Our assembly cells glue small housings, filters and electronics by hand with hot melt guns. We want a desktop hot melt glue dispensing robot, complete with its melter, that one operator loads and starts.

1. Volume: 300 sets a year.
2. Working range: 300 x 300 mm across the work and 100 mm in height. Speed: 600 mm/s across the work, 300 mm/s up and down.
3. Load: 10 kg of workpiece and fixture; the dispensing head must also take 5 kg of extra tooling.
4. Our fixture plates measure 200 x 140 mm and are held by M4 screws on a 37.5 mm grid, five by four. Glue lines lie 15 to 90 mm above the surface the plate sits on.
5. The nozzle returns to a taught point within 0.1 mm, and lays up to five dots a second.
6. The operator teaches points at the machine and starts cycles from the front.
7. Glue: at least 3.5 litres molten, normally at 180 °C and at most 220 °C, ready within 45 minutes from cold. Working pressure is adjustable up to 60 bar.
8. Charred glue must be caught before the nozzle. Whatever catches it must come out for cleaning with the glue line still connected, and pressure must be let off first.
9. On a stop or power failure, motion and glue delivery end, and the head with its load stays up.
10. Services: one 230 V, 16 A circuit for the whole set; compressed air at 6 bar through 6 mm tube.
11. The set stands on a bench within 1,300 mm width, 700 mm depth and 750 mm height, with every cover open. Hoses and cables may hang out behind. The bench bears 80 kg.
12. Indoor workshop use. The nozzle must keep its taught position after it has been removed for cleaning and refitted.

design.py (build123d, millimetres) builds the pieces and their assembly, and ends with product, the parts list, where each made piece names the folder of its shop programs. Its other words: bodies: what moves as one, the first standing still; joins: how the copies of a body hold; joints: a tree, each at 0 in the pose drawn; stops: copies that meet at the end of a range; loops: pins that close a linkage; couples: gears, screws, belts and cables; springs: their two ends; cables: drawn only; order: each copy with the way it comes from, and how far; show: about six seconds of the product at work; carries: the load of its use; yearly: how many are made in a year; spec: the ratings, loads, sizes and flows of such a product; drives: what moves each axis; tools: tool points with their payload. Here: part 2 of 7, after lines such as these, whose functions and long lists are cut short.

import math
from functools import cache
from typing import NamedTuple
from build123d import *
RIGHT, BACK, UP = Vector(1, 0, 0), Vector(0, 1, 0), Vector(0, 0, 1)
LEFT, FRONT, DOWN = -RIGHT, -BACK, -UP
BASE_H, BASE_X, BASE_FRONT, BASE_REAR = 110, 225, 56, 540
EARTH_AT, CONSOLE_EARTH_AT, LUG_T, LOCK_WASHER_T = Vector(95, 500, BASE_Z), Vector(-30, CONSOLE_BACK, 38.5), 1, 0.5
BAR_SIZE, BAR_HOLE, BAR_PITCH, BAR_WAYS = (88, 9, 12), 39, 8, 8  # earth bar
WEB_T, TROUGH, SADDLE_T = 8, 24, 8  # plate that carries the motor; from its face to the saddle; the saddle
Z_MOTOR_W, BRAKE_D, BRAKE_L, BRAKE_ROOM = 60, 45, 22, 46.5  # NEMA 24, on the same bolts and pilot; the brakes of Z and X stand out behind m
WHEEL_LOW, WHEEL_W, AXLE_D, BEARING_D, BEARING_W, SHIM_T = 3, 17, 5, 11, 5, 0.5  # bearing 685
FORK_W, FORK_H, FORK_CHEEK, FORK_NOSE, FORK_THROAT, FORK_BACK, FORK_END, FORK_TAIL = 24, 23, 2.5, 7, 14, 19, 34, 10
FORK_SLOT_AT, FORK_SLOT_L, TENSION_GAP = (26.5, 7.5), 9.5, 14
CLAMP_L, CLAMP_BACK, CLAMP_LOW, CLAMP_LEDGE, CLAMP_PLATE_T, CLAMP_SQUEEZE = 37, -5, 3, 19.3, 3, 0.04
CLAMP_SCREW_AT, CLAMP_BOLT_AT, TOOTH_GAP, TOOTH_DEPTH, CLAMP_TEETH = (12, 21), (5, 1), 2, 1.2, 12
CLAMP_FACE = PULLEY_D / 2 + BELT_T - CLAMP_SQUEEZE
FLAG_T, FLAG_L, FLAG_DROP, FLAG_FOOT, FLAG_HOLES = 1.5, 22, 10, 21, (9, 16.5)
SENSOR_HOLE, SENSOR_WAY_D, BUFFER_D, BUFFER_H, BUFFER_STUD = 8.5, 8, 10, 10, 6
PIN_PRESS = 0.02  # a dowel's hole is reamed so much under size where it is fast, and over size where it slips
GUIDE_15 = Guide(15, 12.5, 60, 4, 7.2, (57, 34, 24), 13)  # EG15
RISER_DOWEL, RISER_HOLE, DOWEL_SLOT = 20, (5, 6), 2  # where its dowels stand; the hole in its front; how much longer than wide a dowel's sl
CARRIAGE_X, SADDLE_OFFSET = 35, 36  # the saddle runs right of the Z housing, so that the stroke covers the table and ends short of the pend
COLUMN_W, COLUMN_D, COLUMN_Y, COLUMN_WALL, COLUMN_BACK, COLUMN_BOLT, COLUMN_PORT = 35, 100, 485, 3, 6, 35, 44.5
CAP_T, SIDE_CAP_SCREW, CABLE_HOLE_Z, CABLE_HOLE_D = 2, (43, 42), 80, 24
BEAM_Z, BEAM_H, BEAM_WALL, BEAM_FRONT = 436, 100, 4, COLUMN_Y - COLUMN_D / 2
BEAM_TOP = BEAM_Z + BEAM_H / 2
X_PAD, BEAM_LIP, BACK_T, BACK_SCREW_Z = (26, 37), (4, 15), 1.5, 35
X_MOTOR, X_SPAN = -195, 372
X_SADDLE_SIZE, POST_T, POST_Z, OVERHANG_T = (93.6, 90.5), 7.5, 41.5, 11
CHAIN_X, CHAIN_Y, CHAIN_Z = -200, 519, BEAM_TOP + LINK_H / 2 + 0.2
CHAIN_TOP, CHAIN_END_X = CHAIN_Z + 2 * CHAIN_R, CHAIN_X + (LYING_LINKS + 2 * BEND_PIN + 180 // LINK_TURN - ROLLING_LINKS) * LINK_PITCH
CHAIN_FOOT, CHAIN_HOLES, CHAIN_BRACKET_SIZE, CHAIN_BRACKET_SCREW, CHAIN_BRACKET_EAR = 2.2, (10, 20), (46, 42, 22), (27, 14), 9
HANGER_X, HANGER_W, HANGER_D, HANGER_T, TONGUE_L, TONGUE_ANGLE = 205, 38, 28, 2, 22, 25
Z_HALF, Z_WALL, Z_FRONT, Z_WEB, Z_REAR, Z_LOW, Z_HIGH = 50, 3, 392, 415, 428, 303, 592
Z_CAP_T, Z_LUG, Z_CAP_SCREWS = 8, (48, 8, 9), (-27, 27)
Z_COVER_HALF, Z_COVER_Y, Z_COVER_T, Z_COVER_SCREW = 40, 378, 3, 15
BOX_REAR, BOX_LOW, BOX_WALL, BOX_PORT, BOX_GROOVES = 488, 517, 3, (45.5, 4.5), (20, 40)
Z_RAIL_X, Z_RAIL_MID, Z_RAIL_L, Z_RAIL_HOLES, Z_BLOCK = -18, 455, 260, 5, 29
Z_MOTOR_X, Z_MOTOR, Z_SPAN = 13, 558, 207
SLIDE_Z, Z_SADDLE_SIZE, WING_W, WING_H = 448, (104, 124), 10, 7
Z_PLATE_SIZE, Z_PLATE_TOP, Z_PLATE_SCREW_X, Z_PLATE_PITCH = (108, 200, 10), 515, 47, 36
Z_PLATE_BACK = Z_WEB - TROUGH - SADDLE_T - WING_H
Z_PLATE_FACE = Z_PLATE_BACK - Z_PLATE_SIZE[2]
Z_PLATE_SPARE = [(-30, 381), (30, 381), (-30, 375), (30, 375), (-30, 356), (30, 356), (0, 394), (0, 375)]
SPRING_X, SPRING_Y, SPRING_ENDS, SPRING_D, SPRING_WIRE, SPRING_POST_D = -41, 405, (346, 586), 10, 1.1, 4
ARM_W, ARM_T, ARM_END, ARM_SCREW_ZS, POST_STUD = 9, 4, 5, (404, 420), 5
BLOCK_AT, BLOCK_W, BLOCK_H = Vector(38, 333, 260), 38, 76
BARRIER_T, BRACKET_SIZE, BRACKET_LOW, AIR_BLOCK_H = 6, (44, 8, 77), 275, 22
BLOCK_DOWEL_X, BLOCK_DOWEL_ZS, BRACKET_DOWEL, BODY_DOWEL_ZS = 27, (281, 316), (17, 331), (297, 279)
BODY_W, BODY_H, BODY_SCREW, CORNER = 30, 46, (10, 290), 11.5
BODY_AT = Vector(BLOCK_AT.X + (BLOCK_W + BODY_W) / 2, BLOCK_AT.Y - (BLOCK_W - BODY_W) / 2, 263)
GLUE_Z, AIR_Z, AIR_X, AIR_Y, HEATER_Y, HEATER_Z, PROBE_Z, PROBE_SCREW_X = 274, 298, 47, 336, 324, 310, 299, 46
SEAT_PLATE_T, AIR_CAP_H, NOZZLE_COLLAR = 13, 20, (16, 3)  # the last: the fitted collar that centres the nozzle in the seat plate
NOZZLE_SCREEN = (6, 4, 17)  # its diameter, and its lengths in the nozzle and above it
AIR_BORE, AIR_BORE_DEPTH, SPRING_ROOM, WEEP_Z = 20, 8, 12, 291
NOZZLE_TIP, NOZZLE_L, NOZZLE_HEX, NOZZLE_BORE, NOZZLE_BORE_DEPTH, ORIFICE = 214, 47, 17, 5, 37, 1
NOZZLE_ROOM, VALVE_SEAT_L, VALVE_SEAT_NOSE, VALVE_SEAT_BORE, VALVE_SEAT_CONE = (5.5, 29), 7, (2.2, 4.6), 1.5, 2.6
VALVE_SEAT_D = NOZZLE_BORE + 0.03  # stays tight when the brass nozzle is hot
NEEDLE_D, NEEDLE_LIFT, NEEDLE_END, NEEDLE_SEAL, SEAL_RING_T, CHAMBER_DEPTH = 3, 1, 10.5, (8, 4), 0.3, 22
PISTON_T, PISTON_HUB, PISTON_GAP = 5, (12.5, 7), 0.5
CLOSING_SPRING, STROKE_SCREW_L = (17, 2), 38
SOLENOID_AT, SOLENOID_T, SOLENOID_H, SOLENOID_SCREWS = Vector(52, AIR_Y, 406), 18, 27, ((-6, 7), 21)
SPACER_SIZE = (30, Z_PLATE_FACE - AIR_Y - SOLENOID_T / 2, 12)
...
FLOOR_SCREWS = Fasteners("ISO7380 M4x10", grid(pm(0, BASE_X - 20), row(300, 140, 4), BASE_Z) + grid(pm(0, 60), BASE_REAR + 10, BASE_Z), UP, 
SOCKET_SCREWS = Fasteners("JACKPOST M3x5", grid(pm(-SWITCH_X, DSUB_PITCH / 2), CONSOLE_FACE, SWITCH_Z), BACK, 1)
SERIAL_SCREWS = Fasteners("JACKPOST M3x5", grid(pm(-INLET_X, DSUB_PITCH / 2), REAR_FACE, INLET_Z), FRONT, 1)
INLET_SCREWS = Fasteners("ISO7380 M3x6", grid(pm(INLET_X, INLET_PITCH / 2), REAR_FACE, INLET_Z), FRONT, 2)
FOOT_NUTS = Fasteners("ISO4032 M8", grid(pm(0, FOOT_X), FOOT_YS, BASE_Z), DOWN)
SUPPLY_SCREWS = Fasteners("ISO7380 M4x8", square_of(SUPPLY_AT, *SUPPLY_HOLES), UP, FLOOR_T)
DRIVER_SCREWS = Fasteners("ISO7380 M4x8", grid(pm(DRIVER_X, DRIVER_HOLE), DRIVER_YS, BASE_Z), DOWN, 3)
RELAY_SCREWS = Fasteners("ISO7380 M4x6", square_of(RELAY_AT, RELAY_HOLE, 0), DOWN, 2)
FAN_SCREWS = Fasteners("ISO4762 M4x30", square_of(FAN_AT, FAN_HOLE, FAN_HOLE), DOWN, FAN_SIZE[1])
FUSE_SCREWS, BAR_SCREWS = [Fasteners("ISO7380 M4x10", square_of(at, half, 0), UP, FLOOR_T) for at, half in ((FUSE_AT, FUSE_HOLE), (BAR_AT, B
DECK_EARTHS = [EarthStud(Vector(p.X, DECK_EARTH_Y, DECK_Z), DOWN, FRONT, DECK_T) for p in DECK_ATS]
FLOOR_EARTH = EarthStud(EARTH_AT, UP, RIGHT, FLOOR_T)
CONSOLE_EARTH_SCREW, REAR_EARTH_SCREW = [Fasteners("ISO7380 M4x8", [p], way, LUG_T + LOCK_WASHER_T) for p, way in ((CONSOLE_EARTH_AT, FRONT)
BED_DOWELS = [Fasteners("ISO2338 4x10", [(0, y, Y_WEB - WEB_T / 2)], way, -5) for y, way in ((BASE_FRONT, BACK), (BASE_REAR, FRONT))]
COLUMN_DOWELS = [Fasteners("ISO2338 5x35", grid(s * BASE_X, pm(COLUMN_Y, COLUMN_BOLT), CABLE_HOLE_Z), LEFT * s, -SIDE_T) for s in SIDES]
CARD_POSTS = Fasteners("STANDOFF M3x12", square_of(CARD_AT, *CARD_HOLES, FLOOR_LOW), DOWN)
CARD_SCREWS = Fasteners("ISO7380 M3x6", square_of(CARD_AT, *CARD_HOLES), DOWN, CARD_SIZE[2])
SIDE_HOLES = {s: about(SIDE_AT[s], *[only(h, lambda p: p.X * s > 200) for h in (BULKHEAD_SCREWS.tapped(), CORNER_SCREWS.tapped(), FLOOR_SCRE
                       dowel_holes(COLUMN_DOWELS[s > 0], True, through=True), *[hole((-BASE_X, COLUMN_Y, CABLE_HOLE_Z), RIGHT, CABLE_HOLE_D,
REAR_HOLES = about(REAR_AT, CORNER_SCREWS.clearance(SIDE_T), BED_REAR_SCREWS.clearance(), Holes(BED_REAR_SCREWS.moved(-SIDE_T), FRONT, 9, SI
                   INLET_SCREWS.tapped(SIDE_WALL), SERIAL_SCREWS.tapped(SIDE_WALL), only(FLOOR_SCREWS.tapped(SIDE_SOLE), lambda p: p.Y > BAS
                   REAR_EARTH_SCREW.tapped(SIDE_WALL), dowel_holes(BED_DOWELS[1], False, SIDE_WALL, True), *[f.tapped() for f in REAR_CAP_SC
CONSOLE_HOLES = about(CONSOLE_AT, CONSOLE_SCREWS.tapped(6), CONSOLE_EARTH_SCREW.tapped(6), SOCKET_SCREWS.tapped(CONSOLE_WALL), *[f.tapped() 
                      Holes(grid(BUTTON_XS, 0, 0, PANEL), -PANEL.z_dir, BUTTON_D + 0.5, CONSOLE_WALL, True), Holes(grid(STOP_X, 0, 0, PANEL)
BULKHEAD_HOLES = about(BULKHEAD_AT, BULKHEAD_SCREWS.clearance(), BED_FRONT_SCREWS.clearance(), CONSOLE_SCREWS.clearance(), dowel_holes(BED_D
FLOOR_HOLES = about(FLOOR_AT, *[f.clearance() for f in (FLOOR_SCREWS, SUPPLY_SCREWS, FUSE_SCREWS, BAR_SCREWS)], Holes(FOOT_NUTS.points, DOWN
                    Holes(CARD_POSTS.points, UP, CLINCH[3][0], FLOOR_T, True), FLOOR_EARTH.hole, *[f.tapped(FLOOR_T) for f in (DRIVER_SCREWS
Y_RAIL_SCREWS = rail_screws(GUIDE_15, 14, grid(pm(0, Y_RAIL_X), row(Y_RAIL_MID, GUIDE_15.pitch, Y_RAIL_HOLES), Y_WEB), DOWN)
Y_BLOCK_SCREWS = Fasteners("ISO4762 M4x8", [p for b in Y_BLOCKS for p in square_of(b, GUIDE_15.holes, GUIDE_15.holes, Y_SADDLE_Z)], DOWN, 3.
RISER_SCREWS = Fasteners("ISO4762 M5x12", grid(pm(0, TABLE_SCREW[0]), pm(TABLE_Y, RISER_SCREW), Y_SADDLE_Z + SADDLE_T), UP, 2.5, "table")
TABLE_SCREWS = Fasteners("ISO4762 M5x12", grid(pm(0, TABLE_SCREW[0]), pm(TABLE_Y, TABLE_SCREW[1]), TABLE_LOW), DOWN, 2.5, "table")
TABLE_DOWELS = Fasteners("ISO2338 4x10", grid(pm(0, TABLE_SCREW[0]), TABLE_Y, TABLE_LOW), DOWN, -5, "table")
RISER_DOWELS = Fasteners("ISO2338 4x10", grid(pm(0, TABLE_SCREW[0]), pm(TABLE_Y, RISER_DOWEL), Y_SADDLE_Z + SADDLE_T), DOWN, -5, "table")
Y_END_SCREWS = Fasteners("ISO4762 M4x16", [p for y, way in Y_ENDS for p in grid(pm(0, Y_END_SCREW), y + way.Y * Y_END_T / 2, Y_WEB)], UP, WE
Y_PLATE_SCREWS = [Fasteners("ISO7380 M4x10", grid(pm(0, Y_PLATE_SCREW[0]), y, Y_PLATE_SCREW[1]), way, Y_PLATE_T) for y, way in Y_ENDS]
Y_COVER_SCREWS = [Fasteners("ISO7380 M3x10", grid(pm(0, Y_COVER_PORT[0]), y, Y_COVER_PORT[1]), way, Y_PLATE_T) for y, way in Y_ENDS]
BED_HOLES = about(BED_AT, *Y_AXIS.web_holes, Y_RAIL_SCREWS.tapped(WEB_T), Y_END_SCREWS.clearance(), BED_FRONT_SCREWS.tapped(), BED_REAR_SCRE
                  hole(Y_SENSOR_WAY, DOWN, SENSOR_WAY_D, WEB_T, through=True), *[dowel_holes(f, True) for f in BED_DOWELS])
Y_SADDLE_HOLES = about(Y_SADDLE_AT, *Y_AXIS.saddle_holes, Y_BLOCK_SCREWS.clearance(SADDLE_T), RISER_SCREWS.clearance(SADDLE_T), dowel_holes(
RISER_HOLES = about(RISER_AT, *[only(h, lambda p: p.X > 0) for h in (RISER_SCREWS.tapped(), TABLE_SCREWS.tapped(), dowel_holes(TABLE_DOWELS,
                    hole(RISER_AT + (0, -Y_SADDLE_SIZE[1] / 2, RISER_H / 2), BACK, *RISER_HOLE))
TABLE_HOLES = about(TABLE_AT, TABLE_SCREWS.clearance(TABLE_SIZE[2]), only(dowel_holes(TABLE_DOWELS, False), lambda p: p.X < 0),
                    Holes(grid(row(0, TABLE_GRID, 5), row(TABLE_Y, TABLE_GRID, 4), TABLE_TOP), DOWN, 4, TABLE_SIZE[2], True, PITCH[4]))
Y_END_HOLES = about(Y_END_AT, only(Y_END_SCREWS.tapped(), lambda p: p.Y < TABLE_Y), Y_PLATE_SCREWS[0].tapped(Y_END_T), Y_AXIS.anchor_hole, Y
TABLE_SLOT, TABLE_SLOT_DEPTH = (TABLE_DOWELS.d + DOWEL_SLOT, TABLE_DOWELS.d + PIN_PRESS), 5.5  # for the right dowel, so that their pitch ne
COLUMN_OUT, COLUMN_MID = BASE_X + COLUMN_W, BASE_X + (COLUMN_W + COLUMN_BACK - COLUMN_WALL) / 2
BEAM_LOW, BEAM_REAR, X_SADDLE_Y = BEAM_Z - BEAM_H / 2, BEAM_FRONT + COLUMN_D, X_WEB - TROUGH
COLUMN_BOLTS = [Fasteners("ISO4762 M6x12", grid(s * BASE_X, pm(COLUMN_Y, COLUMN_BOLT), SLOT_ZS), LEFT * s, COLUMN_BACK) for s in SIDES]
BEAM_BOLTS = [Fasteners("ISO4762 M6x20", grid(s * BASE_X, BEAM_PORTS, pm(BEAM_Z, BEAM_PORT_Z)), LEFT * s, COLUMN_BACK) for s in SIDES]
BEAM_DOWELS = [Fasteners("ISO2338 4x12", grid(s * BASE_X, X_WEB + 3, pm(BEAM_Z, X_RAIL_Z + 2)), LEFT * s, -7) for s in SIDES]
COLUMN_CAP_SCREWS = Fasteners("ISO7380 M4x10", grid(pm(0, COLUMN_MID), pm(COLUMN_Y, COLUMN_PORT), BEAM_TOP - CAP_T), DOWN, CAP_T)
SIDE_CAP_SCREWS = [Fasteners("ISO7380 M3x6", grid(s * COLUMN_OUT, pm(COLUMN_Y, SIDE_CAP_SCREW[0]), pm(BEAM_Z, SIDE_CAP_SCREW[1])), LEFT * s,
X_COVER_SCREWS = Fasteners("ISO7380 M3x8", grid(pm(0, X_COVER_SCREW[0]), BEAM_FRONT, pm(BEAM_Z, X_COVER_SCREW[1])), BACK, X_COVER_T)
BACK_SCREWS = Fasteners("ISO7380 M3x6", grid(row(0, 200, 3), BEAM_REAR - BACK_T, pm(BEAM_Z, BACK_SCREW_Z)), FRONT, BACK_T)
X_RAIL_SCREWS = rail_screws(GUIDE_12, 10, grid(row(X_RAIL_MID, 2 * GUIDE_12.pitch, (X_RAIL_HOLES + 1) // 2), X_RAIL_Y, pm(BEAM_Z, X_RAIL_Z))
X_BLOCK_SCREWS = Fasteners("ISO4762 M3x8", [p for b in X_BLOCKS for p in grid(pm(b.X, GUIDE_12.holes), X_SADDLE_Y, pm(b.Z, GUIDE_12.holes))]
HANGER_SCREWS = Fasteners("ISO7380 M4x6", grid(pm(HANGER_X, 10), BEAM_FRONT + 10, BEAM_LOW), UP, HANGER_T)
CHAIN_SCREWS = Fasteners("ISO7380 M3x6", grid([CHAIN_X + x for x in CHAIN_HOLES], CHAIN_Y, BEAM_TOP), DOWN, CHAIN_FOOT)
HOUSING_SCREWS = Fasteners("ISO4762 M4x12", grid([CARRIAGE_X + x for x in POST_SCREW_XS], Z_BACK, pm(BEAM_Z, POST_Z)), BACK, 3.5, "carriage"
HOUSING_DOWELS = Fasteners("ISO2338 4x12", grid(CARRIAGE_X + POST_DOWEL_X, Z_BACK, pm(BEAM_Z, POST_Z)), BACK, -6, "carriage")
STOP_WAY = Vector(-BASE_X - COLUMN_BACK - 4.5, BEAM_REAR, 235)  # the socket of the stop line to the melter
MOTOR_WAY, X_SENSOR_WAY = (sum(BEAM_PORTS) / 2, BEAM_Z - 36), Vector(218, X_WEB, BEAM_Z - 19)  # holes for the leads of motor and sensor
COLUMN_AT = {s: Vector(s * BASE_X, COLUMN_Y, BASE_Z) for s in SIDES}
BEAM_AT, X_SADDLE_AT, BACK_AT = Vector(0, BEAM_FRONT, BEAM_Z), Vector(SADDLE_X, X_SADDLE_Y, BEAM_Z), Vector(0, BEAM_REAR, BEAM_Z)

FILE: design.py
COLUMN_CAP_AT, SIDE_CAP_AT, HANGER_AT = Vector(BASE_X, COLUMN_Y, BEAM_TOP - CAP_T), Vector(COLUMN_OUT, COLUMN_Y, BEAM_Z), Vector(HANGER_X, BEAM_FRONT, BEAM_LOW)


def column_holes(side):
    k, own = side > 0, lambda p: p.X * side > 0
    bolts, inward = (COLUMN_BOLTS[k], BEAM_BOLTS[k]), LEFT * side
    holes = [f.clearance() for f in bolts] + [Holes(f.moved(-COLUMN_W), inward, 11, COLUMN_WALL, True) for f in bolts]
    holes += [dowel_holes(f[k], False, COLUMN_BACK, True) for f in (COLUMN_DOWELS, BEAM_DOWELS)]
    holes += [SIDE_CAP_SCREWS[k].tapped(COLUMN_WALL), only(X_COVER_SCREWS.tapped(COLUMN_WALL), own), only(COLUMN_CAP_SCREWS.tapped(), own), X_AXIS.buffer_holes[side < 0]]
    if side < 0:
        holes += [hole((-BASE_X, COLUMN_Y, CABLE_HOLE_Z), LEFT, CABLE_HOLE_D, COLUMN_BACK, through=True), hole((-BASE_X, *MOTOR_WAY), LEFT, 16, COLUMN_BACK, through=True),
                  hole(STOP_WAY, FRONT, 6, COLUMN_WALL, through=True, pitch=0.75)]
    else:
        holes += [X_AXIS.anchor_hole, Holes(X_AXIS.tension_screw.moved(-TENSION_GAP - COLUMN_W), LEFT, 9, COLUMN_WALL, True)]
    return about(COLUMN_AT[side], *holes)


COLUMN_HOLES = {s: column_holes(s) for s in SIDES}
COLUMN_CAP_HOLES = about(COLUMN_CAP_AT, only(COLUMN_CAP_SCREWS.clearance(), lambda p: p.X > 0))
GROMMET_HOLE = about(COLUMN_CAP_AT, hole((COLUMN_MID, COLUMN_Y, BEAM_TOP), DOWN, 16, CAP_T, through=True))
SIDE_CAP_HOLES = about(SIDE_CAP_AT, SIDE_CAP_SCREWS[1].clearance())
BEAM_HOLES = about(BEAM_AT, *X_AXIS.web_holes, X_RAIL_SCREWS.tapped(), BACK_SCREWS.tapped(BEAM_LIP[0]), HANGER_SCREWS.tapped(BEAM_WALL), CHAIN_SCREWS.tapped(),
                   *[f.tapped() for f in BEAM_BOLTS], *[dowel_holes(f, True) for f in BEAM_DOWELS], hole(X_SENSOR_WAY, BACK, SENSOR_WAY_D, WEB_T, through=True))
X_COVER_HOLES, BACK_HOLES = about(BEAM_AT, X_COVER_SCREWS.clearance()), about(BACK_AT, BACK_SCREWS.clearance(), hole((X_MOTOR, BEAM_REAR, BEAM_Z), FRONT, BRAKE_ROOM, BACK_T, through=True))
HANGER_HOLES = about(HANGER_AT, HANGER_SCREWS.clearance())
X_SADDLE_HOLES = about(X_SADDLE_AT, *X_AXIS.saddle_holes, X_BLOCK_SCREWS.clearance(SADDLE_T), dowel_holes(HOUSING_DOWELS, True),
                       only(HOUSING_SCREWS.tapped(OVERHANG_T), lambda p: p.X < CARRIAGE_X), only(HOUSING_SCREWS.tapped(), lambda p: p.X > CARRIAGE_X))

# ================================================================ screw patterns: Z axis
Z_SADDLE_Y, Z_COVER_BACK, CHAIN_ROOF = Z_WEB - TROUGH, Z_COVER_Y + Z_COVER_T, CHAIN_TOP + CHAIN_Z - BEAM_TOP
Z_ENDS = ((Z_HIGH, DOWN), (Z_LOW, UP))
Z_RAIL_SCREWS = rail_screws(GUIDE_15, 14, grid(CARRIAGE_X + Z_RAIL_X, Z_WEB, row(Z_RAIL_MID, GUIDE_15.pitch, Z_RAIL_HOLES)), BACK, "carriage")
Z_BLOCKS = grid(CARRIAGE_X + Z_RAIL_X, Z_WEB, pm(SLIDE_Z, Z_BLOCK))
Z_BLOCK_SCREWS = Fasteners("ISO4762 M4x8", [p for b in Z_BLOCKS for p in grid(pm(b.X, GUIDE_15.holes), Z_SADDLE_Y, pm(b.Z, GUIDE_15.holes))], BACK, 3.5, "head")
Z_END_SCREWS = [Fasteners("ISO4762 M4x12", grid([CARRIAGE_X + x for x in Z_CAP_SCREWS], Z_WEB + WEB_T / 2, z), way, 3.5, "carriage") for z, way in Z_ENDS]
Z_COVER_SCREWS = Fasteners("ISO10642 M3x8", [p for z, way in Z_ENDS for p in grid(pm(CARRIAGE_X, Z_COVER_SCREW), Z_COVER_BACK, z + way.Z * Z_LUG[2] / 2)], BACK, Z_COVER_T, "carriage")
BOX_PORTS = (pm(CARRIAGE_X, BOX_PORT[0]), (Z_REAR + BOX_PORT[1], BOX_REAR - BOX_PORT[1]))
BOX_TOP_SCREWS = Fasteners("ISO4762 M3x12", grid(*BOX_PORTS, Z_HIGH), DOWN, 4.7, "carriage")
BOX_LOW_SCREWS = Fasteners("ISO7380 M3x10", grid(*BOX_PORTS, BOX_LOW), UP, CAP_T, "carriage")
CHAIN_END_SCREWS = Fasteners("ISO7380 M3x6", grid([CHAIN_END_X - x for x in CHAIN_HOLES], CHAIN_Y, CHAIN_ROOF), UP, CHAIN_FOOT, "carriage")
CHAIN_END_NUTS = CHAIN_END_SCREWS.nuts(CAP_T)
BRAKE_WAY = Vector(CARRIAGE_X + Z_MOTOR_X, BOX_REAR, Z_MOTOR)
CHAIN_BRACKET_AT = Vector(BRAKE_WAY.X, BOX_REAR, CHAIN_ROOF)
CHAIN_BRACKET_SCREWS = Fasteners("ISO7380 M3x6", grid(pm(CHAIN_BRACKET_AT.X, CHAIN_BRACKET_SCREW[0]), BOX_REAR, CHAIN_ROOF - CHAIN_BRACKET_SCREW[1]), FRONT, CAP_T, "carriage")
Z_PLATE_SCREWS = Fasteners("ISO4762 M5x12", grid(pm(CARRIAGE_X, Z_PLATE_SCREW_X), Z_PLATE_BACK, row(SLIDE_Z, Z_PLATE_PITCH, 4)), BACK, 4.5, "head")
ARM_SCREWS = Fasteners("ISO7380 M3x8", grid(CARRIAGE_X + SPRING_X, Z_SADDLE_Y, ARM_SCREW_ZS), FRONT, ARM_T, "head")
SPRING_POSTS = (Vector(CARRIAGE_X + SPRING_X, Z_SADDLE_Y + ARM_T, SPRING_ENDS[0]), Vector(CARRIAGE_X + SPRING_X, Z_WEB, SPRING_ENDS[1]))
SPRING_FITTED = SPRING_ENDS[1] - SPRING_ENDS[0] - SPRING_POST_D
BOX_WAY, VALVE_WAY, SENSOR_WAY = Vector(CARRIAGE_X - 31, BOX_REAR, CHAIN_TOP), Vector(CARRIAGE_X - Z_HALF, 458, 530), Vector(CARRIAGE_X + 36, Z_WEB, 466)

# ================================================================ screw patterns: valve
BLOCK_LEFT, BLOCK_RIGHT = pm(BLOCK_AT.X, BLOCK_W / 2)
BLOCK_FRONT, BLOCK_BACK = pm(BLOCK_AT.Y, BLOCK_W / 2)
BLOCK_TOP, BODY_TOP = BLOCK_AT.Z + BLOCK_H, BODY_AT.Z + BODY_H
BLOCK_SCREWS = Fasteners("ISO4762 M5x20", grid(BLOCK_AT.X, BLOCK_BACK, (288, 322)), FRONT, BARRIER_T + 2.5, "head")
BRACKET_SCREWS = Fasteners("ISO4762 M5x12", grid(pm(BLOCK_AT.X, 13), Z_PLATE_FACE, 343), FRONT, 4.5, "head")
BODY_SCREWS = Fasteners("ISO4762 M4x35", grid(BLOCK_RIGHT, pm(BODY_AT.Y, BODY_SCREW[0]), BODY_SCREW[1]), LEFT, 25.5, "head")
# Two dowels at each joint from saddle to seat plate keep the tool point when the valve has been off
Z_PLATE_DOWELS = Fasteners("ISO2338 4x12", grid(pm(CARRIAGE_X, Z_PLATE_SCREW_X), Z_PLATE_BACK, SLIDE_Z), BACK, -6, "head")
BRACKET_DOWELS = Fasteners("ISO2338 4x10", grid(pm(BLOCK_AT.X, BRACKET_DOWEL[0]), Z_PLATE_FACE, BRACKET_DOWEL[1]), FRONT, -5, "head")
BLOCK_DOWELS = Fasteners("ISO2338 3x16", grid(BLOCK_DOWEL_X, BLOCK_BACK, BLOCK_DOWEL_ZS), FRONT, -5, "head")
BODY_DOWELS = Fasteners("ISO2338 3x8", [(BLOCK_RIGHT, y, z) for y, z in zip(pm(BODY_AT.Y, BODY_SCREW[0]), BODY_DOWEL_ZS)], LEFT, -4, "head")
SEAT_DOWELS = Fasteners("ISO2338 3x8", [(BODY_AT.X + x, y, BODY_AT.Z) for x, y in zip((0, 3), pm(BODY_AT.Y, CORNER))], UP, -4, "head")  # the plate fits one way round only
AIR_BLOCK_SCREWS = Fasteners("ISO4762 M4x25", grid(BLOCK_LEFT + 9, pm(BLOCK_AT.Y, 11), BLOCK_TOP), DOWN, 17.5, "head")
AIR_CAP_SCREWS = Fasteners("ISO7380 M3x25", square_of(BODY_AT, CORNER, CORNER, BODY_TOP), DOWN, AIR_CAP_H, "head")
SEAT_PLATE_SCREWS = Fasteners("ISO4762 M3x20", square_of(BODY_AT, CORNER, CORNER), UP, SEAT_PLATE_T, "head")
PROBE_SCREW = Fasteners("ISO7380 M4x10", [(PROBE_SCREW_X, BLOCK_FRONT, PROBE_Z)], BACK, 2, "head")
VALVE_EARTH_SCREW = Fasteners("ISO7380 M4x8", [BLOCK_AT + (0, 12, 0)], UP, LUG_T + LOCK_WASHER_T, "head")
LOCK_NUT = Fasteners("ISO4032 M8", [(BODY_AT.X, BODY_AT.Y, BODY_TOP + AIR_CAP_H)], DOWN, 0, "head")
SOLENOID_BOLTS = Fasteners("ISO4762 M3x45", grid([SOLENOID_AT.X + x for x in SOLENOID_SCREWS[0]], Z_PLATE_FACE, SOLENOID_AT.Z + SOLENOID_SCREWS[1]), BACK, SOLENOID_T + SPACER_SIZE[1], "head")
GLUE_RING = face_ring("7x1.5", [(BLOCK_RIGHT, BODY_AT.Y, GLUE_Z)], LEFT, "head")
AIR_RING = face_ring("4x1.5", [(BLOCK_RIGHT, AIR_Y, AIR_Z)], LEFT, "head")
FEED_RING = face_ring("5x1.5", [(AIR_X, AIR_Y, BLOCK_TOP)], DOWN, "head")
SEAT_RING = face_ring("12x1.5", [BODY_AT], UP, "head")
NOZZLE_RING = face_ring("10x1.5", [BODY_AT + DOWN * (SEAT_PLATE_T - NOZZLE_COLLAR[1])], UP, "head")
PISTON_AT = Vector(BODY_AT.X, BODY_AT.Y, BODY_TOP - AIR_BORE_DEPTH + PISTON_GAP)
NEEDLE_NUT = Fasteners("ISO4032 M3", [PISTON_AT + UP * PISTON_HUB[1]], DOWN, 0, "needle")  # locks the piston where it is set, clear of its floor
AIR_SEAL_DEPTH = AIR_BORE_DEPTH + NEEDLE_SEAL[1] + 1
PISTON_RING = Fasteners("ORING 17x1.5", [PISTON_AT + UP * PISTON_T / 2], DOWN, 0, "needle")

# ================================================================ hole tables: Z axis and valve
HOUSING_AT, Z_SADDLE_AT = Vector(CARRIAGE_X, Z_WEB, Z_LOW), Vector(CARRIAGE_X, Z_SADDLE_Y, SLIDE_Z)
Z_TOP_AT, Z_BOTTOM_AT, Z_COVER_AT = Vector(CARRIAGE_X, Z_COVER_Y, Z_HIGH), Vector(CARRIAGE_X, Z_COVER_Y, Z_LOW), Vector(CARRIAGE_X, Z_COVER_Y, Z_LOW)
BOX_AT, Z_PLATE_AT = Vector(CARRIAGE_X, Z_REAR, BOX_LOW), Vector(CARRIAGE_X, Z_PLATE_BACK, Z_PLATE_TOP)
HOUSING_HOLES = about(HOUSING_AT, *Z_AXIS.web_holes, Z_RAIL_SCREWS.tapped(WEB_T), HOUSING_SCREWS.clearance(WEB_T), dowel_holes(HOUSING_DOWELS, False, WEB_T, True),
                      hole(SPRING_POSTS[1], BACK, 4, WEB_T, through=True, pitch=PITCH[4]), hole(SENSOR_WAY, BACK, SENSOR_WAY_D, WEB_T, through=True), *[f.tapped() for f in Z_END_SCREWS])
Z_SADDLE_HOLES = about(Z_SADDLE_AT, *Z_AXIS.saddle_holes, Z_BLOCK_SCREWS.clearance(SADDLE_T), Z_PLATE_SCREWS.tapped(SADDLE_T + WING_H), ARM_SCREWS.tapped(), dowel_holes(Z_PLATE_DOWELS, True))
ARM_HOLES = about(SPRING_POSTS[0], ARM_SCREWS.clearance(), hole(SPRING_POSTS[0], FRONT, 4, ARM_T, through=True, pitch=PITCH[4]))
Z_TOP_HOLES = about(Z_TOP_AT, Z_END_SCREWS[0].clearance(Z_CAP_T), BOX_TOP_SCREWS.clearance(Z_CAP_T), Z_AXIS.buffer_holes[1], only(Z_COVER_SCREWS.tapped(Z_LUG[1]), lambda p: p.Z > SLIDE_Z))
Z_BOTTOM_HOLES = about(Z_BOTTOM_AT, Z_END_SCREWS[1].clearance(Z_CAP_T), Z_AXIS.anchor_hole, Z_AXIS.buffer_holes[0], only(Z_COVER_SCREWS.tapped(Z_LUG[1]), lambda p: p.Z < SLIDE_Z))
Z_COVER_HOLES = about(Z_COVER_AT, Z_COVER_SCREWS.clearance())
BOX_HOLES = about(BOX_AT, BOX_TOP_SCREWS.tapped(), BOX_LOW_SCREWS.tapped(), CHAIN_BRACKET_SCREWS.tapped(BOX_WALL), hole(BOX_WAY, FRONT, 18, BOX_WALL, through=True),
                  hole(BRAKE_WAY, FRONT, BRAKE_ROOM, BOX_WALL, through=True), hole(VALVE_WAY, RIGHT, 6, BOX_WALL, through=True, pitch=0.75))
BOX_FLOOR_HOLES = about(BOX_AT, BOX_LOW_SCREWS.clearance())
CHAIN_BRACKET_HOLES = about(CHAIN_BRACKET_AT, CHAIN_BRACKET_SCREWS.clearance(), CHAIN_END_SCREWS.seats(CAP_T))
Z_PLATE_HOLES = about(Z_PLATE_AT, Z_PLATE_SCREWS.clearance(Z_PLATE_SIZE[2]), BRACKET_SCREWS.clearance(Z_PLATE_SIZE[2]), SOLENOID_BOLTS.tapped(Z_PLATE_SIZE[2]),
                      dowel_holes(Z_PLATE_DOWELS, False), dowel_holes(BRACKET_DOWELS, False),
                      Holes([Vector(CARRIAGE_X + x, Z_PLATE_FACE, z) for x, z in Z_PLATE_SPARE], BACK, 3, Z_PLATE_SIZE[2], True, PITCH[3]))

BRACKET_AT, BARRIER_AT, AIR_BLOCK_AT = Vector(BLOCK_AT.X, Z_PLATE_FACE, BRACKET_LOW), Vector(BLOCK_AT.X, BLOCK_BACK, BLOCK_AT.Z), BLOCK_AT + UP * BLOCK_H
AIR_CAP_AT, SPACER_AT = BODY_AT + UP * BODY_H, Vector(SOLENOID_AT.X, Z_PLATE_FACE, SOLENOID_AT.Z + SOLENOID_SCREWS[1])
BRACKET_HOLES = about(BRACKET_AT, BLOCK_SCREWS.clearance(BRACKET_SIZE[1], BARRIER_T), BRACKET_SCREWS.tapped(BRACKET_SIZE[1]), dowel_holes(BRACKET_DOWELS, True),
                      dowel_holes(BLOCK_DOWELS, False, BRACKET_SIZE[1], True)._replace(at=BLOCK_DOWELS.moved(-BARRIER_T)[:1]))
BRACKET_SLOT_AT, BRACKET_SLOT = BLOCK_DOWELS.points[1] - BRACKET_AT, (BLOCK_DOWELS.d + DOWEL_SLOT, BLOCK_DOWELS.d + PIN_PRESS)  # the hot block grows along it
BARRIER_HOLES = about(BARRIER_AT, BLOCK_SCREWS.clearance(BARRIER_T), Holes(BLOCK_DOWELS.moved(-BARRIER_T), FRONT, CLEARANCE[3], BARRIER_T, True))
SPACER_HOLES = about(SPACER_AT, SOLENOID_BOLTS.clearance(SPACER_SIZE[1]))
HOSE_PORT, HEATER_PORT, PROBE_PORT = Vector(BLOCK_LEFT, BODY_AT.Y, GLUE_Z), Vector(BLOCK_LEFT, HEATER_Y, HEATER_Z), Vector(BLOCK_LEFT, HEATER_Y, PROBE_Z)

BLOCK_HOLES = about(BLOCK_AT, port(HOSE_PORT, RIGHT, QUARTER_PIPE, PORT_DEPTH), hole(HOSE_PORT, RIGHT, 5, BLOCK_W, through=True), dowel_holes(BLOCK_DOWELS, True), dowel_holes(BODY_DOWELS, True),
                    hole(HEATER_PORT, RIGHT, 10, 7, pitch=1), hole(HEATER_PORT, RIGHT, 8, 32, reamed=True), hole(PROBE_PORT, RIGHT, 4.2, 31),
                    hole(FEED_RING.points[0], DOWN, 5, BLOCK_TOP - AIR_Z), hole(AIR_RING.points[0], LEFT, 3, BLOCK_RIGHT - AIR_X),
                    GLUE_RING.recess(), AIR_RING.recess(), FEED_RING.recess(), BLOCK_SCREWS.tapped(), BODY_SCREWS.tapped(), AIR_BLOCK_SCREWS.tapped(), VALVE_EARTH_SCREW.tapped(), PROBE_SCREW.tapped()._replace(depth=14))
AIR_PORT = Vector(AIR_X, AIR_Y, BLOCK_TOP + AIR_BLOCK_H)
AIR_BLOCK_HOLES = about(AIR_BLOCK_AT, AIR_BLOCK_SCREWS.clearance(AIR_BLOCK_H), hole(AIR_PORT, DOWN, 5, 12, pitch=PITCH[5]), hole(AIR_PORT, DOWN, 3, AIR_BLOCK_H, through=True),
                        Holes(grid(BLOCK_LEFT, pm(BLOCK_AT.Y, 4.5), BLOCK_TOP + AIR_BLOCK_H / 2), RIGHT, 6, 3, flat=True),
                        hole((BLOCK_AT.X, BLOCK_FRONT, BLOCK_TOP + AIR_BLOCK_H / 2 - 2), BACK, 6, 3, flat=True))
BODY_HOLES = about(BODY_AT, hole(BODY_AT, UP, NEEDLE_SEAL[0], CHAMBER_DEPTH, flat=True), hole(AIR_CAP_AT, DOWN, AIR_BORE, AIR_BORE_DEPTH, flat=True, cone=AIR_BORE + 1.5),
                   hole(AIR_CAP_AT, DOWN, NEEDLE_SEAL[0], AIR_SEAL_DEPTH, flat=True), hole(AIR_CAP_AT, DOWN, NEEDLE_D + 0.2, BODY_H - CHAMBER_DEPTH, through=True),
                   hole(GLUE_RING.points[0], RIGHT, 5, BODY_W / 2 - 2, through=True), hole(AIR_RING.points[0], RIGHT, 3, BODY_W / 2), hole((BODY_AT.X, AIR_Y, BODY_TOP), DOWN, 3, BODY_TOP - AIR_Z),
                   hole((BLOCK_RIGHT + BODY_W, BODY_AT.Y, WEEP_Z), LEFT, 2, BODY_W / 2 - 1, through=True), SEAT_RING.recess(), BODY_SCREWS.clearance(BODY_W), AIR_CAP_SCREWS.tapped(), SEAT_PLATE_SCREWS.tapped(),
                   dowel_holes(BODY_DOWELS, False), dowel_holes(SEAT_DOWELS, True))
AIR_CAP_HOLES = about(AIR_CAP_AT, hole(AIR_CAP_AT, UP, AIR_BORE, SPRING_ROOM, flat=True), AIR_CAP_SCREWS.clearance(),
                      hole(LOCK_NUT.points[0], DOWN, 8, AIR_CAP_H - SPRING_ROOM, through=True, pitch=PITCH[8]),
                      hole(AIR_CAP_AT + (BODY_W / 2, 0, SPRING_ROOM - 3), LEFT, 2, (BODY_W - AIR_BORE) / 2 + 0.5, through=True))
SEAT_PLATE_HOLES = about(BODY_AT, SEAT_PLATE_SCREWS.clearance(), NOZZLE_RING.recess(), hole(BODY_AT, DOWN, 10, SEAT_PLATE_T - NOZZLE_COLLAR[1], through=True, pitch=1),
                         hole(BODY_AT + DOWN * SEAT_PLATE_T, UP, *NOZZLE_COLLAR, flat=True, cone=NOZZLE_COLLAR[0] + 0.6), dowel_holes(SEAT_DOWELS, False))
FORK_HOLES = [hole((0, 0, FORK_H), DOWN, AXLE_D - PIN_PRESS, FORK_H, through=True, reamed=True, cone=AXLE_D + 0.6), hole((FORK_END, 0, FORK_TAIL / 2), LEFT, 4, 15, pitch=PITCH[4])]
CLAMP_HOLES = [Holes(grid(pm(0, CLAMP_BOLT_AT[0]), CLAMP_BOLT_AT[1], TROUGH), DOWN, 4, 10, pitch=PITCH[4]),
               Holes(grid(pm(0, CLAMP_SCREW_AT[0]), CLAMP_FACE, CLAMP_SCREW_AT[1]), FRONT, 3, 8, pitch=PITCH[3])]
CLAMP_PLATE_HOLES = [Holes(grid(pm(0, CLAMP_SCREW_AT[0]), CLAMP_FACE, CLAMP_SCREW_AT[1]), BACK, CLEARANCE[3], CLAMP_PLATE_T, True)]
FLAG_SCREW_HOLES = [Holes(grid(0, [-v for v in FLAG_HOLES], SADDLE_T / 2), RIGHT, CLEARANCE[3], FLAG_T, True)]

# ================================================================ screw patterns and hole tables: melter cabinet
PLINTH_FLOOR, CAP_INSIDE, TAB_YS = PLINTH_LOW + SHEET_T, MELTER_TOP - SHEET_T, (150, 315)
INNER_LEFT, INNER_RIGHT, SKIRT_SCREW_Z = MELTER_LEFT + SHEET_T, MELTER_RIGHT - SHEET_T, MELTER_TOP - 12


def sheet_screws(points, way, washer=0):
    return Fasteners("ISO7380 M4x8", points, way, SHEET_T + washer)


PAN_SCREWS = [sheet_screws(grid(x, TAB_YS, PLINTH_LOW + 12), way) for x, way in ((INNER_LEFT, RIGHT), (INNER_RIGHT, LEFT))]
CABINET_SCREWS = sheet_screws(grid((MELTER_LEFT + 12, PARTITION - 12), (TAB_YS[0], MELTER_REAR - PARTITION_SHORT - 12), PLINTH_TOP), UP)
PANEL_SCREWS = [sheet_screws(grid(x, MELTER_REAR - short - 12, (200, 340)), way) for x, way, short in ((INNER_LEFT, RIGHT, 0), (PARTITION - SHEET_T, LEFT, PARTITION_SHORT))]
BOX_SCREWS = sheet_screws(grid(MELTER_RIGHT - 12, TAB_YS, PLINTH_TOP), UP)
TOP_SIDE_SCREWS = sheet_screws(grid(MELTER_LEFT, TAB_YS, SKIRT_SCREW_Z), RIGHT)
TOP_REAR_SCREWS = sheet_screws(grid((-700, -520), MELTER_REAR, SKIRT_SCREW_Z), FRONT, LOCK_WASHER_T)
TOP_FRONT_SCREW = sheet_screws([(*TOP_TAB_SCREW, CAP_INSIDE)], DOWN)
BOX_CAP_SCREWS = sheet_screws(grid(MELTER_RIGHT, TAB_YS, SKIRT_SCREW_Z), LEFT, LOCK_WASHER_T)
GUARD_SCREWS = sheet_screws(grid(pm(GUARD_X, GUARD_SIZE[0] / 2 + 9.5), pm(GUARD_Y, 28), MELTER_TOP), DOWN, LOCK_WASHER_T)
BONDING = (TOP_REAR_SCREWS, BOX_CAP_SCREWS, GUARD_SCREWS)  # their toothed washers bite through the paint, and earth rear panel, cap and guard
HOSE_SOCKET_SCREWS = Fasteners("ISO7380 M3x8", grid(pm(SOCKET_AT.X, SOCKET_SCREW), MELTER_FRONT, pm(SOCKET_AT.Z, SOCKET_SCREW)), BACK, 3)
MELTER_INLET_SCREWS = Fasteners("ISO7380 M3x6", grid(MELTER_INLET_AT.X, MELTER_REAR, pm(MELTER_INLET_AT.Z, MELTER_INLET_PITCH / 2)), FRONT, 2)
PAN_NUTS, PANEL_NUTS = [f.nuts() for f in PAN_SCREWS], [f.nuts() for f in PANEL_SCREWS]
CABINET_NUTS, BOX_NUTS, TOP_SIDE_NUTS, TOP_REAR_NUTS, TOP_FRONT_NUT, BOX_CAP_NUTS, GUARD_NUTS, HOSE_SOCKET_NUTS, MELTER_INLET_NUTS = [
    f.nuts() for f in (CABINET_SCREWS, BOX_SCREWS, TOP_SIDE_SCREWS, TOP_REAR_SCREWS, TOP_FRONT_SCREW, BOX_CAP_SCREWS, GUARD_SCREWS, HOSE_SOCKET_SCREWS, MELTER_INLET_SCREWS)]
BREAKER_SCREWS = Fasteners("ISO7380 M3x6", grid(BREAKER_AT.X, MELTER_FRONT + SHEET_T, pm(BREAKER_AT.Z, BREAKER_SCREW)), BACK, SHEET_T)
MELTER_FOOT_NUTS = Fasteners("ISO4032 M6", grid(pm(MELTER_X, MELTER_FOOT_AT[0]), pm(MELTER_Y, MELTER_FOOT_AT[1]), PLINTH_FLOOR), DOWN)
SINK_SCREWS, PUMP_RELAY_SCREWS, INTERLOCK_SCREWS, AIR_UNIT_SCREWS, MELTER_BAR_SCREWS = PAN_UNIT_SCREWS = [
    sheet_screws(square_of(at, half, 0), UP) for at, half in ((SINK_AT, 60), (PUMP_RELAY_AT, 12), (INTERLOCK_AT, 12), (AIR_UNIT_AT, 15), (MELTER_BAR_AT, BAR_HOLE))]
HOLDERS = grid(HOLDER_XS, MELTER_REAR, HOLDER_Z)
SSR_SCREWS = Fasteners("ISO7380 M4x8", grid(row(SINK_AT.X, SSR_PITCH, 3), pm(SINK_AT.Y, SSR_HOLE), SINK_AT.Z + SINK_SIZE[2]), DOWN, 3)
PAN_EARTH, PLINTH_EARTH, CABINET_EARTH = EarthStud(MELTER_EARTH_AT, UP, RIGHT), EarthStud(PLINTH_EARTH_AT, DOWN, BACK), EarthStud(CABINET_EARTH_AT, LEFT, FRONT)
BOX_EARTH, TOP_EARTH = EarthStud(BOX_EARTH_AT, UP, BACK), EarthStud(TOP_EARTH_AT, DOWN, FRONT)
HINGE_NUTS = Fasteners("ISO4032 M4", grid(HINGE_AT.X + HINGE_STUD[0], pm(LID_Y, HINGE_STUD[1]), CAP_INSIDE), UP)
LID_TOP = LID_LOW + LID_SIZE[2]
KNOB_SCREW = Fasteners("ISO7380 M5x10", [(KNOB_X, LID_Y + 15, LID_TOP)], UP, SHEET_T)
POST_SCREWS = Fasteners("ISO4762 M6x12", square_of(TANK_AT, TANK_POST, TANK_POST, PLINTH_TOP), UP, SHEET_T)


def pierced(points, way, d):
    return Holes([Vector(p) for p in points], way, d, SHEET_T, True)


PLINTH_AT, PAN_AT, CABINET_AT = Vector(MELTER_X, MELTER_Y, PLINTH_TOP), Vector(MELTER_X, MELTER_Y, PLINTH_LOW), Vector(MELTER_LEFT, MELTER_FRONT, PLINTH_TOP)
REAR_PANEL_AT, CONTROL_BOX_AT = Vector(MELTER_LEFT, MELTER_REAR, PLINTH_TOP), Vector(MELTER_RIGHT, MELTER_FRONT, PLINTH_TOP)
TOP_AT, BOX_CAP_AT, LID_AT, GUARD_AT = Vector(MELTER_LEFT, MELTER_Y, MELTER_TOP), Vector(MELTER_RIGHT, MELTER_Y, MELTER_TOP), Vector(LID_X, LID_Y, LID_TOP), Vector(GUARD_X, GUARD_Y, MELTER_TOP)

PLINTH_HOLES = about(PLINTH_AT, *[f.clearance() for f in (*PAN_SCREWS, CABINET_SCREWS, BOX_SCREWS, POST_SCREWS, BREAKER_SCREWS)], PLINTH_EARTH.hole, HOSE_SOCKET_SCREWS.seats(), MELTER_INLET_SCREWS.seats(),
                     pierced([SOCKET_AT], BACK, SOCKET_D), pierced([GAUGE_AT], BACK, GAUGE_D + 0.5), pierced([REGULATOR_AT], BACK, REGULATOR_D + 0.5), pierced([AIR_INLET_AT, AIR_OUTLET_AT, *HOLDERS], FRONT, 12.5),
                     pierced([STOP_SOCKET_AT], FRONT, 6.2), pierced([(*AIR_WAY, PLINTH_TOP), (*WIRE_RISER, PLINTH_TOP)], DOWN, 10), pierced([(*HEATER_WAY, PLINTH_TOP)], DOWN, 20), pierced([(*CONTROL_WAY, PLINTH_TOP)], DOWN, 30))
PAN_HOLES = about(PAN_AT, *[f.seats() for f in PAN_SCREWS], pierced(MELTER_FOOT_NUTS.points, DOWN, CLEARANCE[6]),
                  *[f.clearance() for f in PAN_UNIT_SCREWS], PAN_EARTH.hole)
CABINET_HOLES = about(CABINET_AT, CABINET_SCREWS.seats(), TOP_SIDE_SCREWS.seats(), TOP_FRONT_SCREW.seats(), CABINET_EARTH.hole, *[f.clearance() for f in PANEL_SCREWS])
REAR_PANEL_HOLES = about(REAR_PANEL_AT, TOP_REAR_SCREWS.seats(), *[f.seats() for f in PANEL_SCREWS],
                         *[pierced([(x, MELTER_REAR, GALLERY_Z)], FRONT, d) for x, d in ((OUTLET_X, 26), (CROSSOVER_X, 41), (RETURN_X, 28))])
CONTROL_BOX_HOLES = about(CONTROL_BOX_AT, BOX_SCREWS.seats(), BOX_CAP_SCREWS.seats(), BOX_EARTH.hole)
TOP_HOLES = about(TOP_AT, TOP_SIDE_SCREWS.clearance(), TOP_REAR_SCREWS.clearance(SHEET_T), TOP_FRONT_SCREW.clearance(), GUARD_SCREWS.seats(), TOP_EARTH.hole, pierced(HINGE_NUTS.points, UP, CLEARANCE[4]),
                  pierced([(*AIR_RISER, MELTER_TOP), (*WIRE_RISER, MELTER_TOP)], DOWN, 10))
BOX_CAP_HOLES, LID_HOLES = about(BOX_CAP_AT, BOX_CAP_SCREWS.clearance(SHEET_T)), about(LID_AT, KNOB_SCREW.clearance())
GUARD_HOLES = about(GUARD_AT, only(GUARD_SCREWS.clearance(SHEET_T), lambda p: p.X > GUARD_X))
GUARD_PANEL_AT = GUARD_AT + FRONT * GUARD_SIZE[1] / 2
GUARD_PANEL_HOLES = about(GUARD_PANEL_AT, pierced([ELBOW_AT], BACK, 10.5))

# ================================================================ screw patterns and hole tables: tank, manifold and pump
TANK_FRONT, HEATER_AXIS, RIM_SCREW = TANK_AT.Y - TANK_W / 2, TANK_AT.Z + HEATER_LEVEL, (TANK_W - TANK_WALL - 1) / 2
PUMP_PLATE_TOP = HEAD_TOP + PUMP_PLATE_T
HEATER_MOUTHS, PROBE_MOUTH = grid([TANK_AT.X + x for x in TANK_HEATERS], TANK_FRONT, HEATER_AXIS), Vector(TANK_AT.X, TANK_FRONT, HEATER_AXIS)
HEATER_SCREWS = Fasteners("ISO4026 M5x6", [(p.X, TANK_FRONT + 25, TANK_AT.Z) for p in HEATER_MOUTHS], UP, 6 - HEATER_LEVEL + TANK_HEATER[0] / 2)
TANK_PROBE_SCREW = Fasteners("ISO4026 M5x10", [(TANK_AT.X, TANK_FRONT + 25, TANK_AT.Z)], UP, 10 - HEATER_LEVEL + TANK_PROBE[0] / 2)
TANK_EARTH_SCREW = Fasteners("ISO7380 M4x8", [CUTOUT_AT + LEFT * 50], UP, LUG_T + LOCK_WASHER_T)
MANIFOLD_SCREWS = Fasteners("ISO4762 M6x55", grid(pm(CROSSOVER_X, 24), (298, 330), TANK_AT.Z), UP, MANIFOLD_SIZE[2])
RIM_SCREWS = Fasteners("ISO4762 M5x16", grid(pm(TANK_AT.X, RIM_SCREW), RIM_SIDE_YS, HEAD_TOP) + grid(pm(TANK_AT.X, RIM_FRONT_X), TANK_AT.Y - RIM_SCREW, HEAD_TOP)
                       + grid(RIM_REAR_XS, TANK_AT.Y + RIM_SCREW, HEAD_TOP), DOWN, PUMP_PLATE_T)
HEAD_SCREWS = Fasteners("ISO4762 M5x16", grid(pm(HEAD_X, HEAD_SCREW[0]), pm(PUMP_Y, HEAD_SCREW[1]), HEAD_TOP), DOWN, PUMP_PLATE_T)
CYLINDER_AT = Vector(PUMP_X, PUMP_Y, CYLINDER_Z)
CYLINDER_BOLTS = Fasteners("ISO4762 M6x100", square_of(CYLINDER_AT, CYLINDER_BOLT, CYLINDER_BOLT), DOWN, CYLINDER_H)
REVERSER_AT = CYLINDER_AT + (CYLINDER_W / 2 + PORT_PLATE[0], 0, CYLINDER_H / 2)
REVERSER_SCREWS = Fasteners("ISO4762 M3x35", [CYLINDER_AT + (CYLINDER_W / 2, side * REVERSER_SCREW[0], CYLINDER_H / 2 + side * REVERSER_SCREW[1]) for side in SIDES], LEFT, PORT_PLATE[0] + SOLENOID_T)
FOOT_PIN = Fasteners("ISO2338 2x18", [(PUMP_X - 9, PUMP_Y, TUBE_LOW + FOOT_PIN_Z)], LEFT)  # the tube shuts it in
CYLINDER_END = PISTON_Z + ROD_L + COUPLING_L
FEED_AT, RETURN_AT = Vector(CROSSOVER_X, PUMP_Y, TANK_AT.Z), Vector(RETURN_X, GALLERY_Y, TANK_AT.Z)
CROSSOVER_AT = FEED_AT + DOWN * (CROSSOVER_SOCKET - 0.5)
TANK_RING, RETURN_RING = face_ring("16x2", [FEED_AT], DOWN), face_ring("10x2", [RETURN_AT], DOWN)
CROSSOVER_RING = Fasteners("ORING 9x1.5", [CROSSOVER_AT + UP * 5], DOWN)
FILTER_AT, OUTLET_AT, DRAIN_AT = grid((CROSSOVER_X, OUTLET_X, RETURN_X), MANIFOLD_REAR, GALLERY_Z)
FILTER_RING = face_ring("21x2", [FILTER_AT], FRONT)
RELIEF_AT, GALLERY_PLUG_AT = grid(pm(MANIFOLD_AT.X, MANIFOLD_SIZE[0] / 2), GALLERY_Y, GALLERY_Z)
BLEED_PLUG_AT = Vector(RELIEF_AT.X, BLEED_Y, GALLERY_Z)  # the passage behind it leads from the filter's chamber to the drain valve
HEAD_AT, PUMP_PLATE_AT, HEAD_PLUG_AT = Vector(HEAD_X, PUMP_Y, HEAD_LOW), TANK_AT + UP * TANK_H, Vector(HEAD_X + HEAD_SIZE[0] / 2, PUMP_Y, HEAD_PORT_Z)
TUBE_THREAD, FOOT_THREAD, GLAND_THREAD, FILTER_THREAD, FINE_10, CROSSOVER_THREAD = (26, 1.5), (22, 1.5), (24, 1.5), (20, 1.5), (10, 1), (CROSSOVER_D, 1)
RELIEF_THREAD = (14, 1.5)
TANK_HOLES = about(TANK_AT, Holes(square_of(TANK_AT, TANK_POST, TANK_POST), UP, 8, 14, pitch=PITCH[8]), MANIFOLD_SCREWS.tapped(), TANK_EARTH_SCREW.tapped(), hole(CUTOUT_AT, UP, 4, 8, pitch=PITCH[4]),
                   hole(FEED_AT, UP, CROSSOVER_D + 2, TANK_FLOOR, through=True), hole(RETURN_AT, UP, GALLERY_D, TANK_FLOOR, through=True),
                   HEATER_SCREWS.tapped()._replace(depth=9), TANK_PROBE_SCREW.tapped()._replace(depth=16), RIM_SCREWS.tapped(),
                   Holes(HEATER_MOUTHS, BACK, *TANK_HEATER), hole(PROBE_MOUTH, BACK, TANK_PROBE[0] + 0.2, TANK_PROBE[1]))
MANIFOLD_HOLES = about(MANIFOLD_AT, MANIFOLD_SCREWS.clearance(), TANK_RING.recess(), RETURN_RING.recess(), FILTER_RING.recess(),
                       hole(FEED_AT + DOWN * TANK_RING.recess().depth, DOWN, CROSSOVER_D, CROSSOVER_SOCKET - TANK_RING.recess().depth, reamed=True, cone=CROSSOVER_D + 1.6, taper=SEAL_TAPER),
                       hole(FEED_AT, DOWN, GALLERY_D, TANK_AT.Z - GALLERY_Z - 6, through=True), hole(RETURN_AT, DOWN, GALLERY_D, TANK_AT.Z - GALLERY_Z - 4, through=True),
                       port(FILTER_AT, FRONT, FILTER_THREAD, 14), hole(FILTER_AT, FRONT, FILTER_THREAD[0] - FILTER_THREAD[1], FILTER_DEPTH, flat=True),
                       hole(FILTER_AT, FRONT, FILTER_SOCKET[0], FILTER_DEPTH + FILTER_SOCKET[1], flat=True), hole(FILTER_AT, FRONT, GALLERY_D, MANIFOLD_REAR - GALLERY_Y),
                       port(OUTLET_AT, FRONT, QUARTER_PIPE, PORT_DEPTH), hole(OUTLET_AT, FRONT, GALLERY_D, MANIFOLD_REAR - GALLERY_Y),
                       port(DRAIN_AT, FRONT, QUARTER_PIPE, PORT_DEPTH), hole(DRAIN_AT, FRONT, GALLERY_D, MANIFOLD_REAR - BLEED_Y),
                       port(BLEED_PLUG_AT, RIGHT, FINE_10, 9), hole(BLEED_PLUG_AT, RIGHT, GALLERY_D, CROSSOVER_X - BLEED_PLUG_AT.X - 6, through=True),
                       port(RELIEF_AT, RIGHT, RELIEF_THREAD, 9), hole(RELIEF_AT, RIGHT, 12.5, 24, flat=True), hole(RELIEF_AT, RIGHT, GALLERY_D, MANIFOLD_SIZE[0] / 2),
                       port(GALLERY_PLUG_AT, LEFT, FINE_10, 9), hole(GALLERY_PLUG_AT, LEFT, GALLERY_D, MANIFOLD_SIZE[0] / 2))
PUMP_TOP, PUMP_LOW = Vector(PUMP_X, PUMP_Y, HEAD_TOP), Vector(PUMP_X, PUMP_Y, HEAD_LOW)
GLAND_PORT, REGISTER_DEPTH = port(PUMP_TOP, DOWN, GLAND_THREAD, GLAND_THREAD_L + 1.5, flat=True), TUBE_PILOT[1] + 0.5
HEAD_HOLES = about(HEAD_AT, hole(PUMP_LOW, UP, TUBE_PILOT[0], REGISTER_DEPTH, flat=True, cone=TUBE_PILOT[0] + 1), port(PUMP_LOW + UP * REGISTER_DEPTH, UP, TUBE_THREAD, THREAD_L + 0.5, flat=True),
                   hole(PUMP_LOW, UP, *HEAD_ROOM, flat=True), GLAND_PORT, hole(PUMP_TOP, DOWN, ROD_D + 0.5, HEAD_SIZE[2] - HEAD_ROOM[1], through=True),
                   hole(PUMP_TOP + DOWN * GLAND_PORT.drill_depth, DOWN, ROD_SEAL[0], GLAND_NOSE + SEAL_ROOM - GLAND_PORT.drill_depth, flat=True, cone=ROD_SEAL[0] + 1.6, taper=SEAL_TAPER),
                   port((CROSSOVER_X, PUMP_Y, HEAD_LOW), UP, CROSSOVER_THREAD, 10), hole((CROSSOVER_X, PUMP_Y, HEAD_LOW), UP, CROSSOVER_BORE, HEAD_PORT_Z - HEAD_LOW),
                   port(HEAD_PLUG_AT, LEFT, FINE_10, 9), hole(HEAD_PLUG_AT, LEFT, GALLERY_D, HEAD_PLUG_AT.X - PUMP_X - 6, through=True), HEAD_SCREWS.tapped())
PUMP_PLATE_HOLES = about(PUMP_PLATE_AT, RIM_SCREWS.clearance(), HEAD_SCREWS.clearance(), hole(PUMP_TOP, UP, 34, PUMP_PLATE_T, through=True),
                         Holes(square_of(CYLINDER_AT, CYLINDER_BOLT, CYLINDER_BOLT, PUMP_PLATE_TOP), DOWN, 6, PUMP_PLATE_T, True, PITCH[6]))

# ================================================================ turned pieces: profiles as (diameter, z), and their bores
NOZZLE_PROFILE = [(2, 0), (7, 8), (9, 20), (NOZZLE_HEX, 20), (NOZZLE_HEX + 3, 21), (NOZZLE_HEX + 3, 34), (NOZZLE_HEX, 35), (NOZZLE_COLLAR[0] - PIN_PRESS, 35), (NOZZLE_COLLAR[0] - PIN_PRESS, 38.6), (NOZZLE_COLLAR[0] - 0.8, 39), *thread_end(*FINE_10, NOZZLE_L, 39)[::-1]]
SEAT_BORE, DRILL_SLOPE = hole((0, 0, NOZZLE_L), DOWN, NOZZLE_BORE, NOZZLE_BORE_DEPTH, reamed=True), 0.5 / math.tan(math.radians(59))
NOZZLE_HOLES = [hole((0, 0, NOZZLE_L), DOWN, *NOZZLE_ROOM), hole((0, 0, NOZZLE_L), DOWN, *NOZZLE_SCREEN[:2], reamed=True, flat=True), SEAT_BORE, hole((0, 0, 0), UP, ORIFICE, 8, through=True)]
VALVE_SEAT_PROFILE = [(VALVE_SEAT_NOSE[0], 0), (VALVE_SEAT_NOSE[1], (VALVE_SEAT_NOSE[1] - VALVE_SEAT_NOSE[0]) * DRILL_SLOPE), (VALVE_SEAT_NOSE[1], 2), (VALVE_SEAT_D, 2.8), (VALVE_SEAT_D, VALVE_SEAT_L)]
VALVE_SEAT_HOLES = [hole((0, 0, VALVE_SEAT_L), DOWN, VALVE_SEAT_BORE, VALVE_SEAT_L, through=True, cone=VALVE_SEAT_CONE)]
VALVE_SEAT_Z = NOZZLE_TIP + NOZZLE_L - SEAT_BORE.drill_depth - (SEAT_BORE.drill_d - VALVE_SEAT_NOSE[0]) * DRILL_SLOPE  # its nose lies on the cone that the drill leaves
NEEDLE_POINT = 0.6
NEEDLE_Z = VALVE_SEAT_Z + VALVE_SEAT_L - (VALVE_SEAT_CONE - NEEDLE_POINT) / 2  # its cone lies in the seat's
NEEDLE_L = PISTON_AT.Z + NEEDLE_END - NEEDLE_Z
NEEDLE_PROFILE = [(NEEDLE_POINT, 0), (NEEDLE_D, (NEEDLE_D - NEEDLE_POINT) / 2), (NEEDLE_D, NEEDLE_L - 0.4), (NEEDLE_D - 0.8, NEEDLE_L)]
PISTON_PROFILE = [(19.3, 0), (19.9, 0.3), (19.9, 1.5), (17.5, 1.5), (17.5, 3.5), (19.9, 3.5), (19.9, PISTON_T), (PISTON_HUB[0], PISTON_T), PISTON_HUB]
PISTON_HOLES = [hole((0, 0, PISTON_HUB[1]), DOWN, NEEDLE_D, PISTON_HUB[1], through=True, pitch=PITCH[3])]
STROKE_SCREW_PROFILE = [*thread_end(8, PITCH[8], 0, STROKE_SCREW_L), (11, STROKE_SCREW_L), (11, STROKE_SCREW_L + 5.5), (10, STROKE_SCREW_L + 6)]
POST_H, STAY_H = TANK_AT.Z - PLINTH_TOP, CYLINDER_Z - PUMP_PLATE_TOP
TANK_POST_PROFILE = [(13, 0), (17, 1), (17, POST_H - 1), (13, POST_H), *thread_end(8, PITCH[8], POST_H + 12, POST_H)[::-1]]
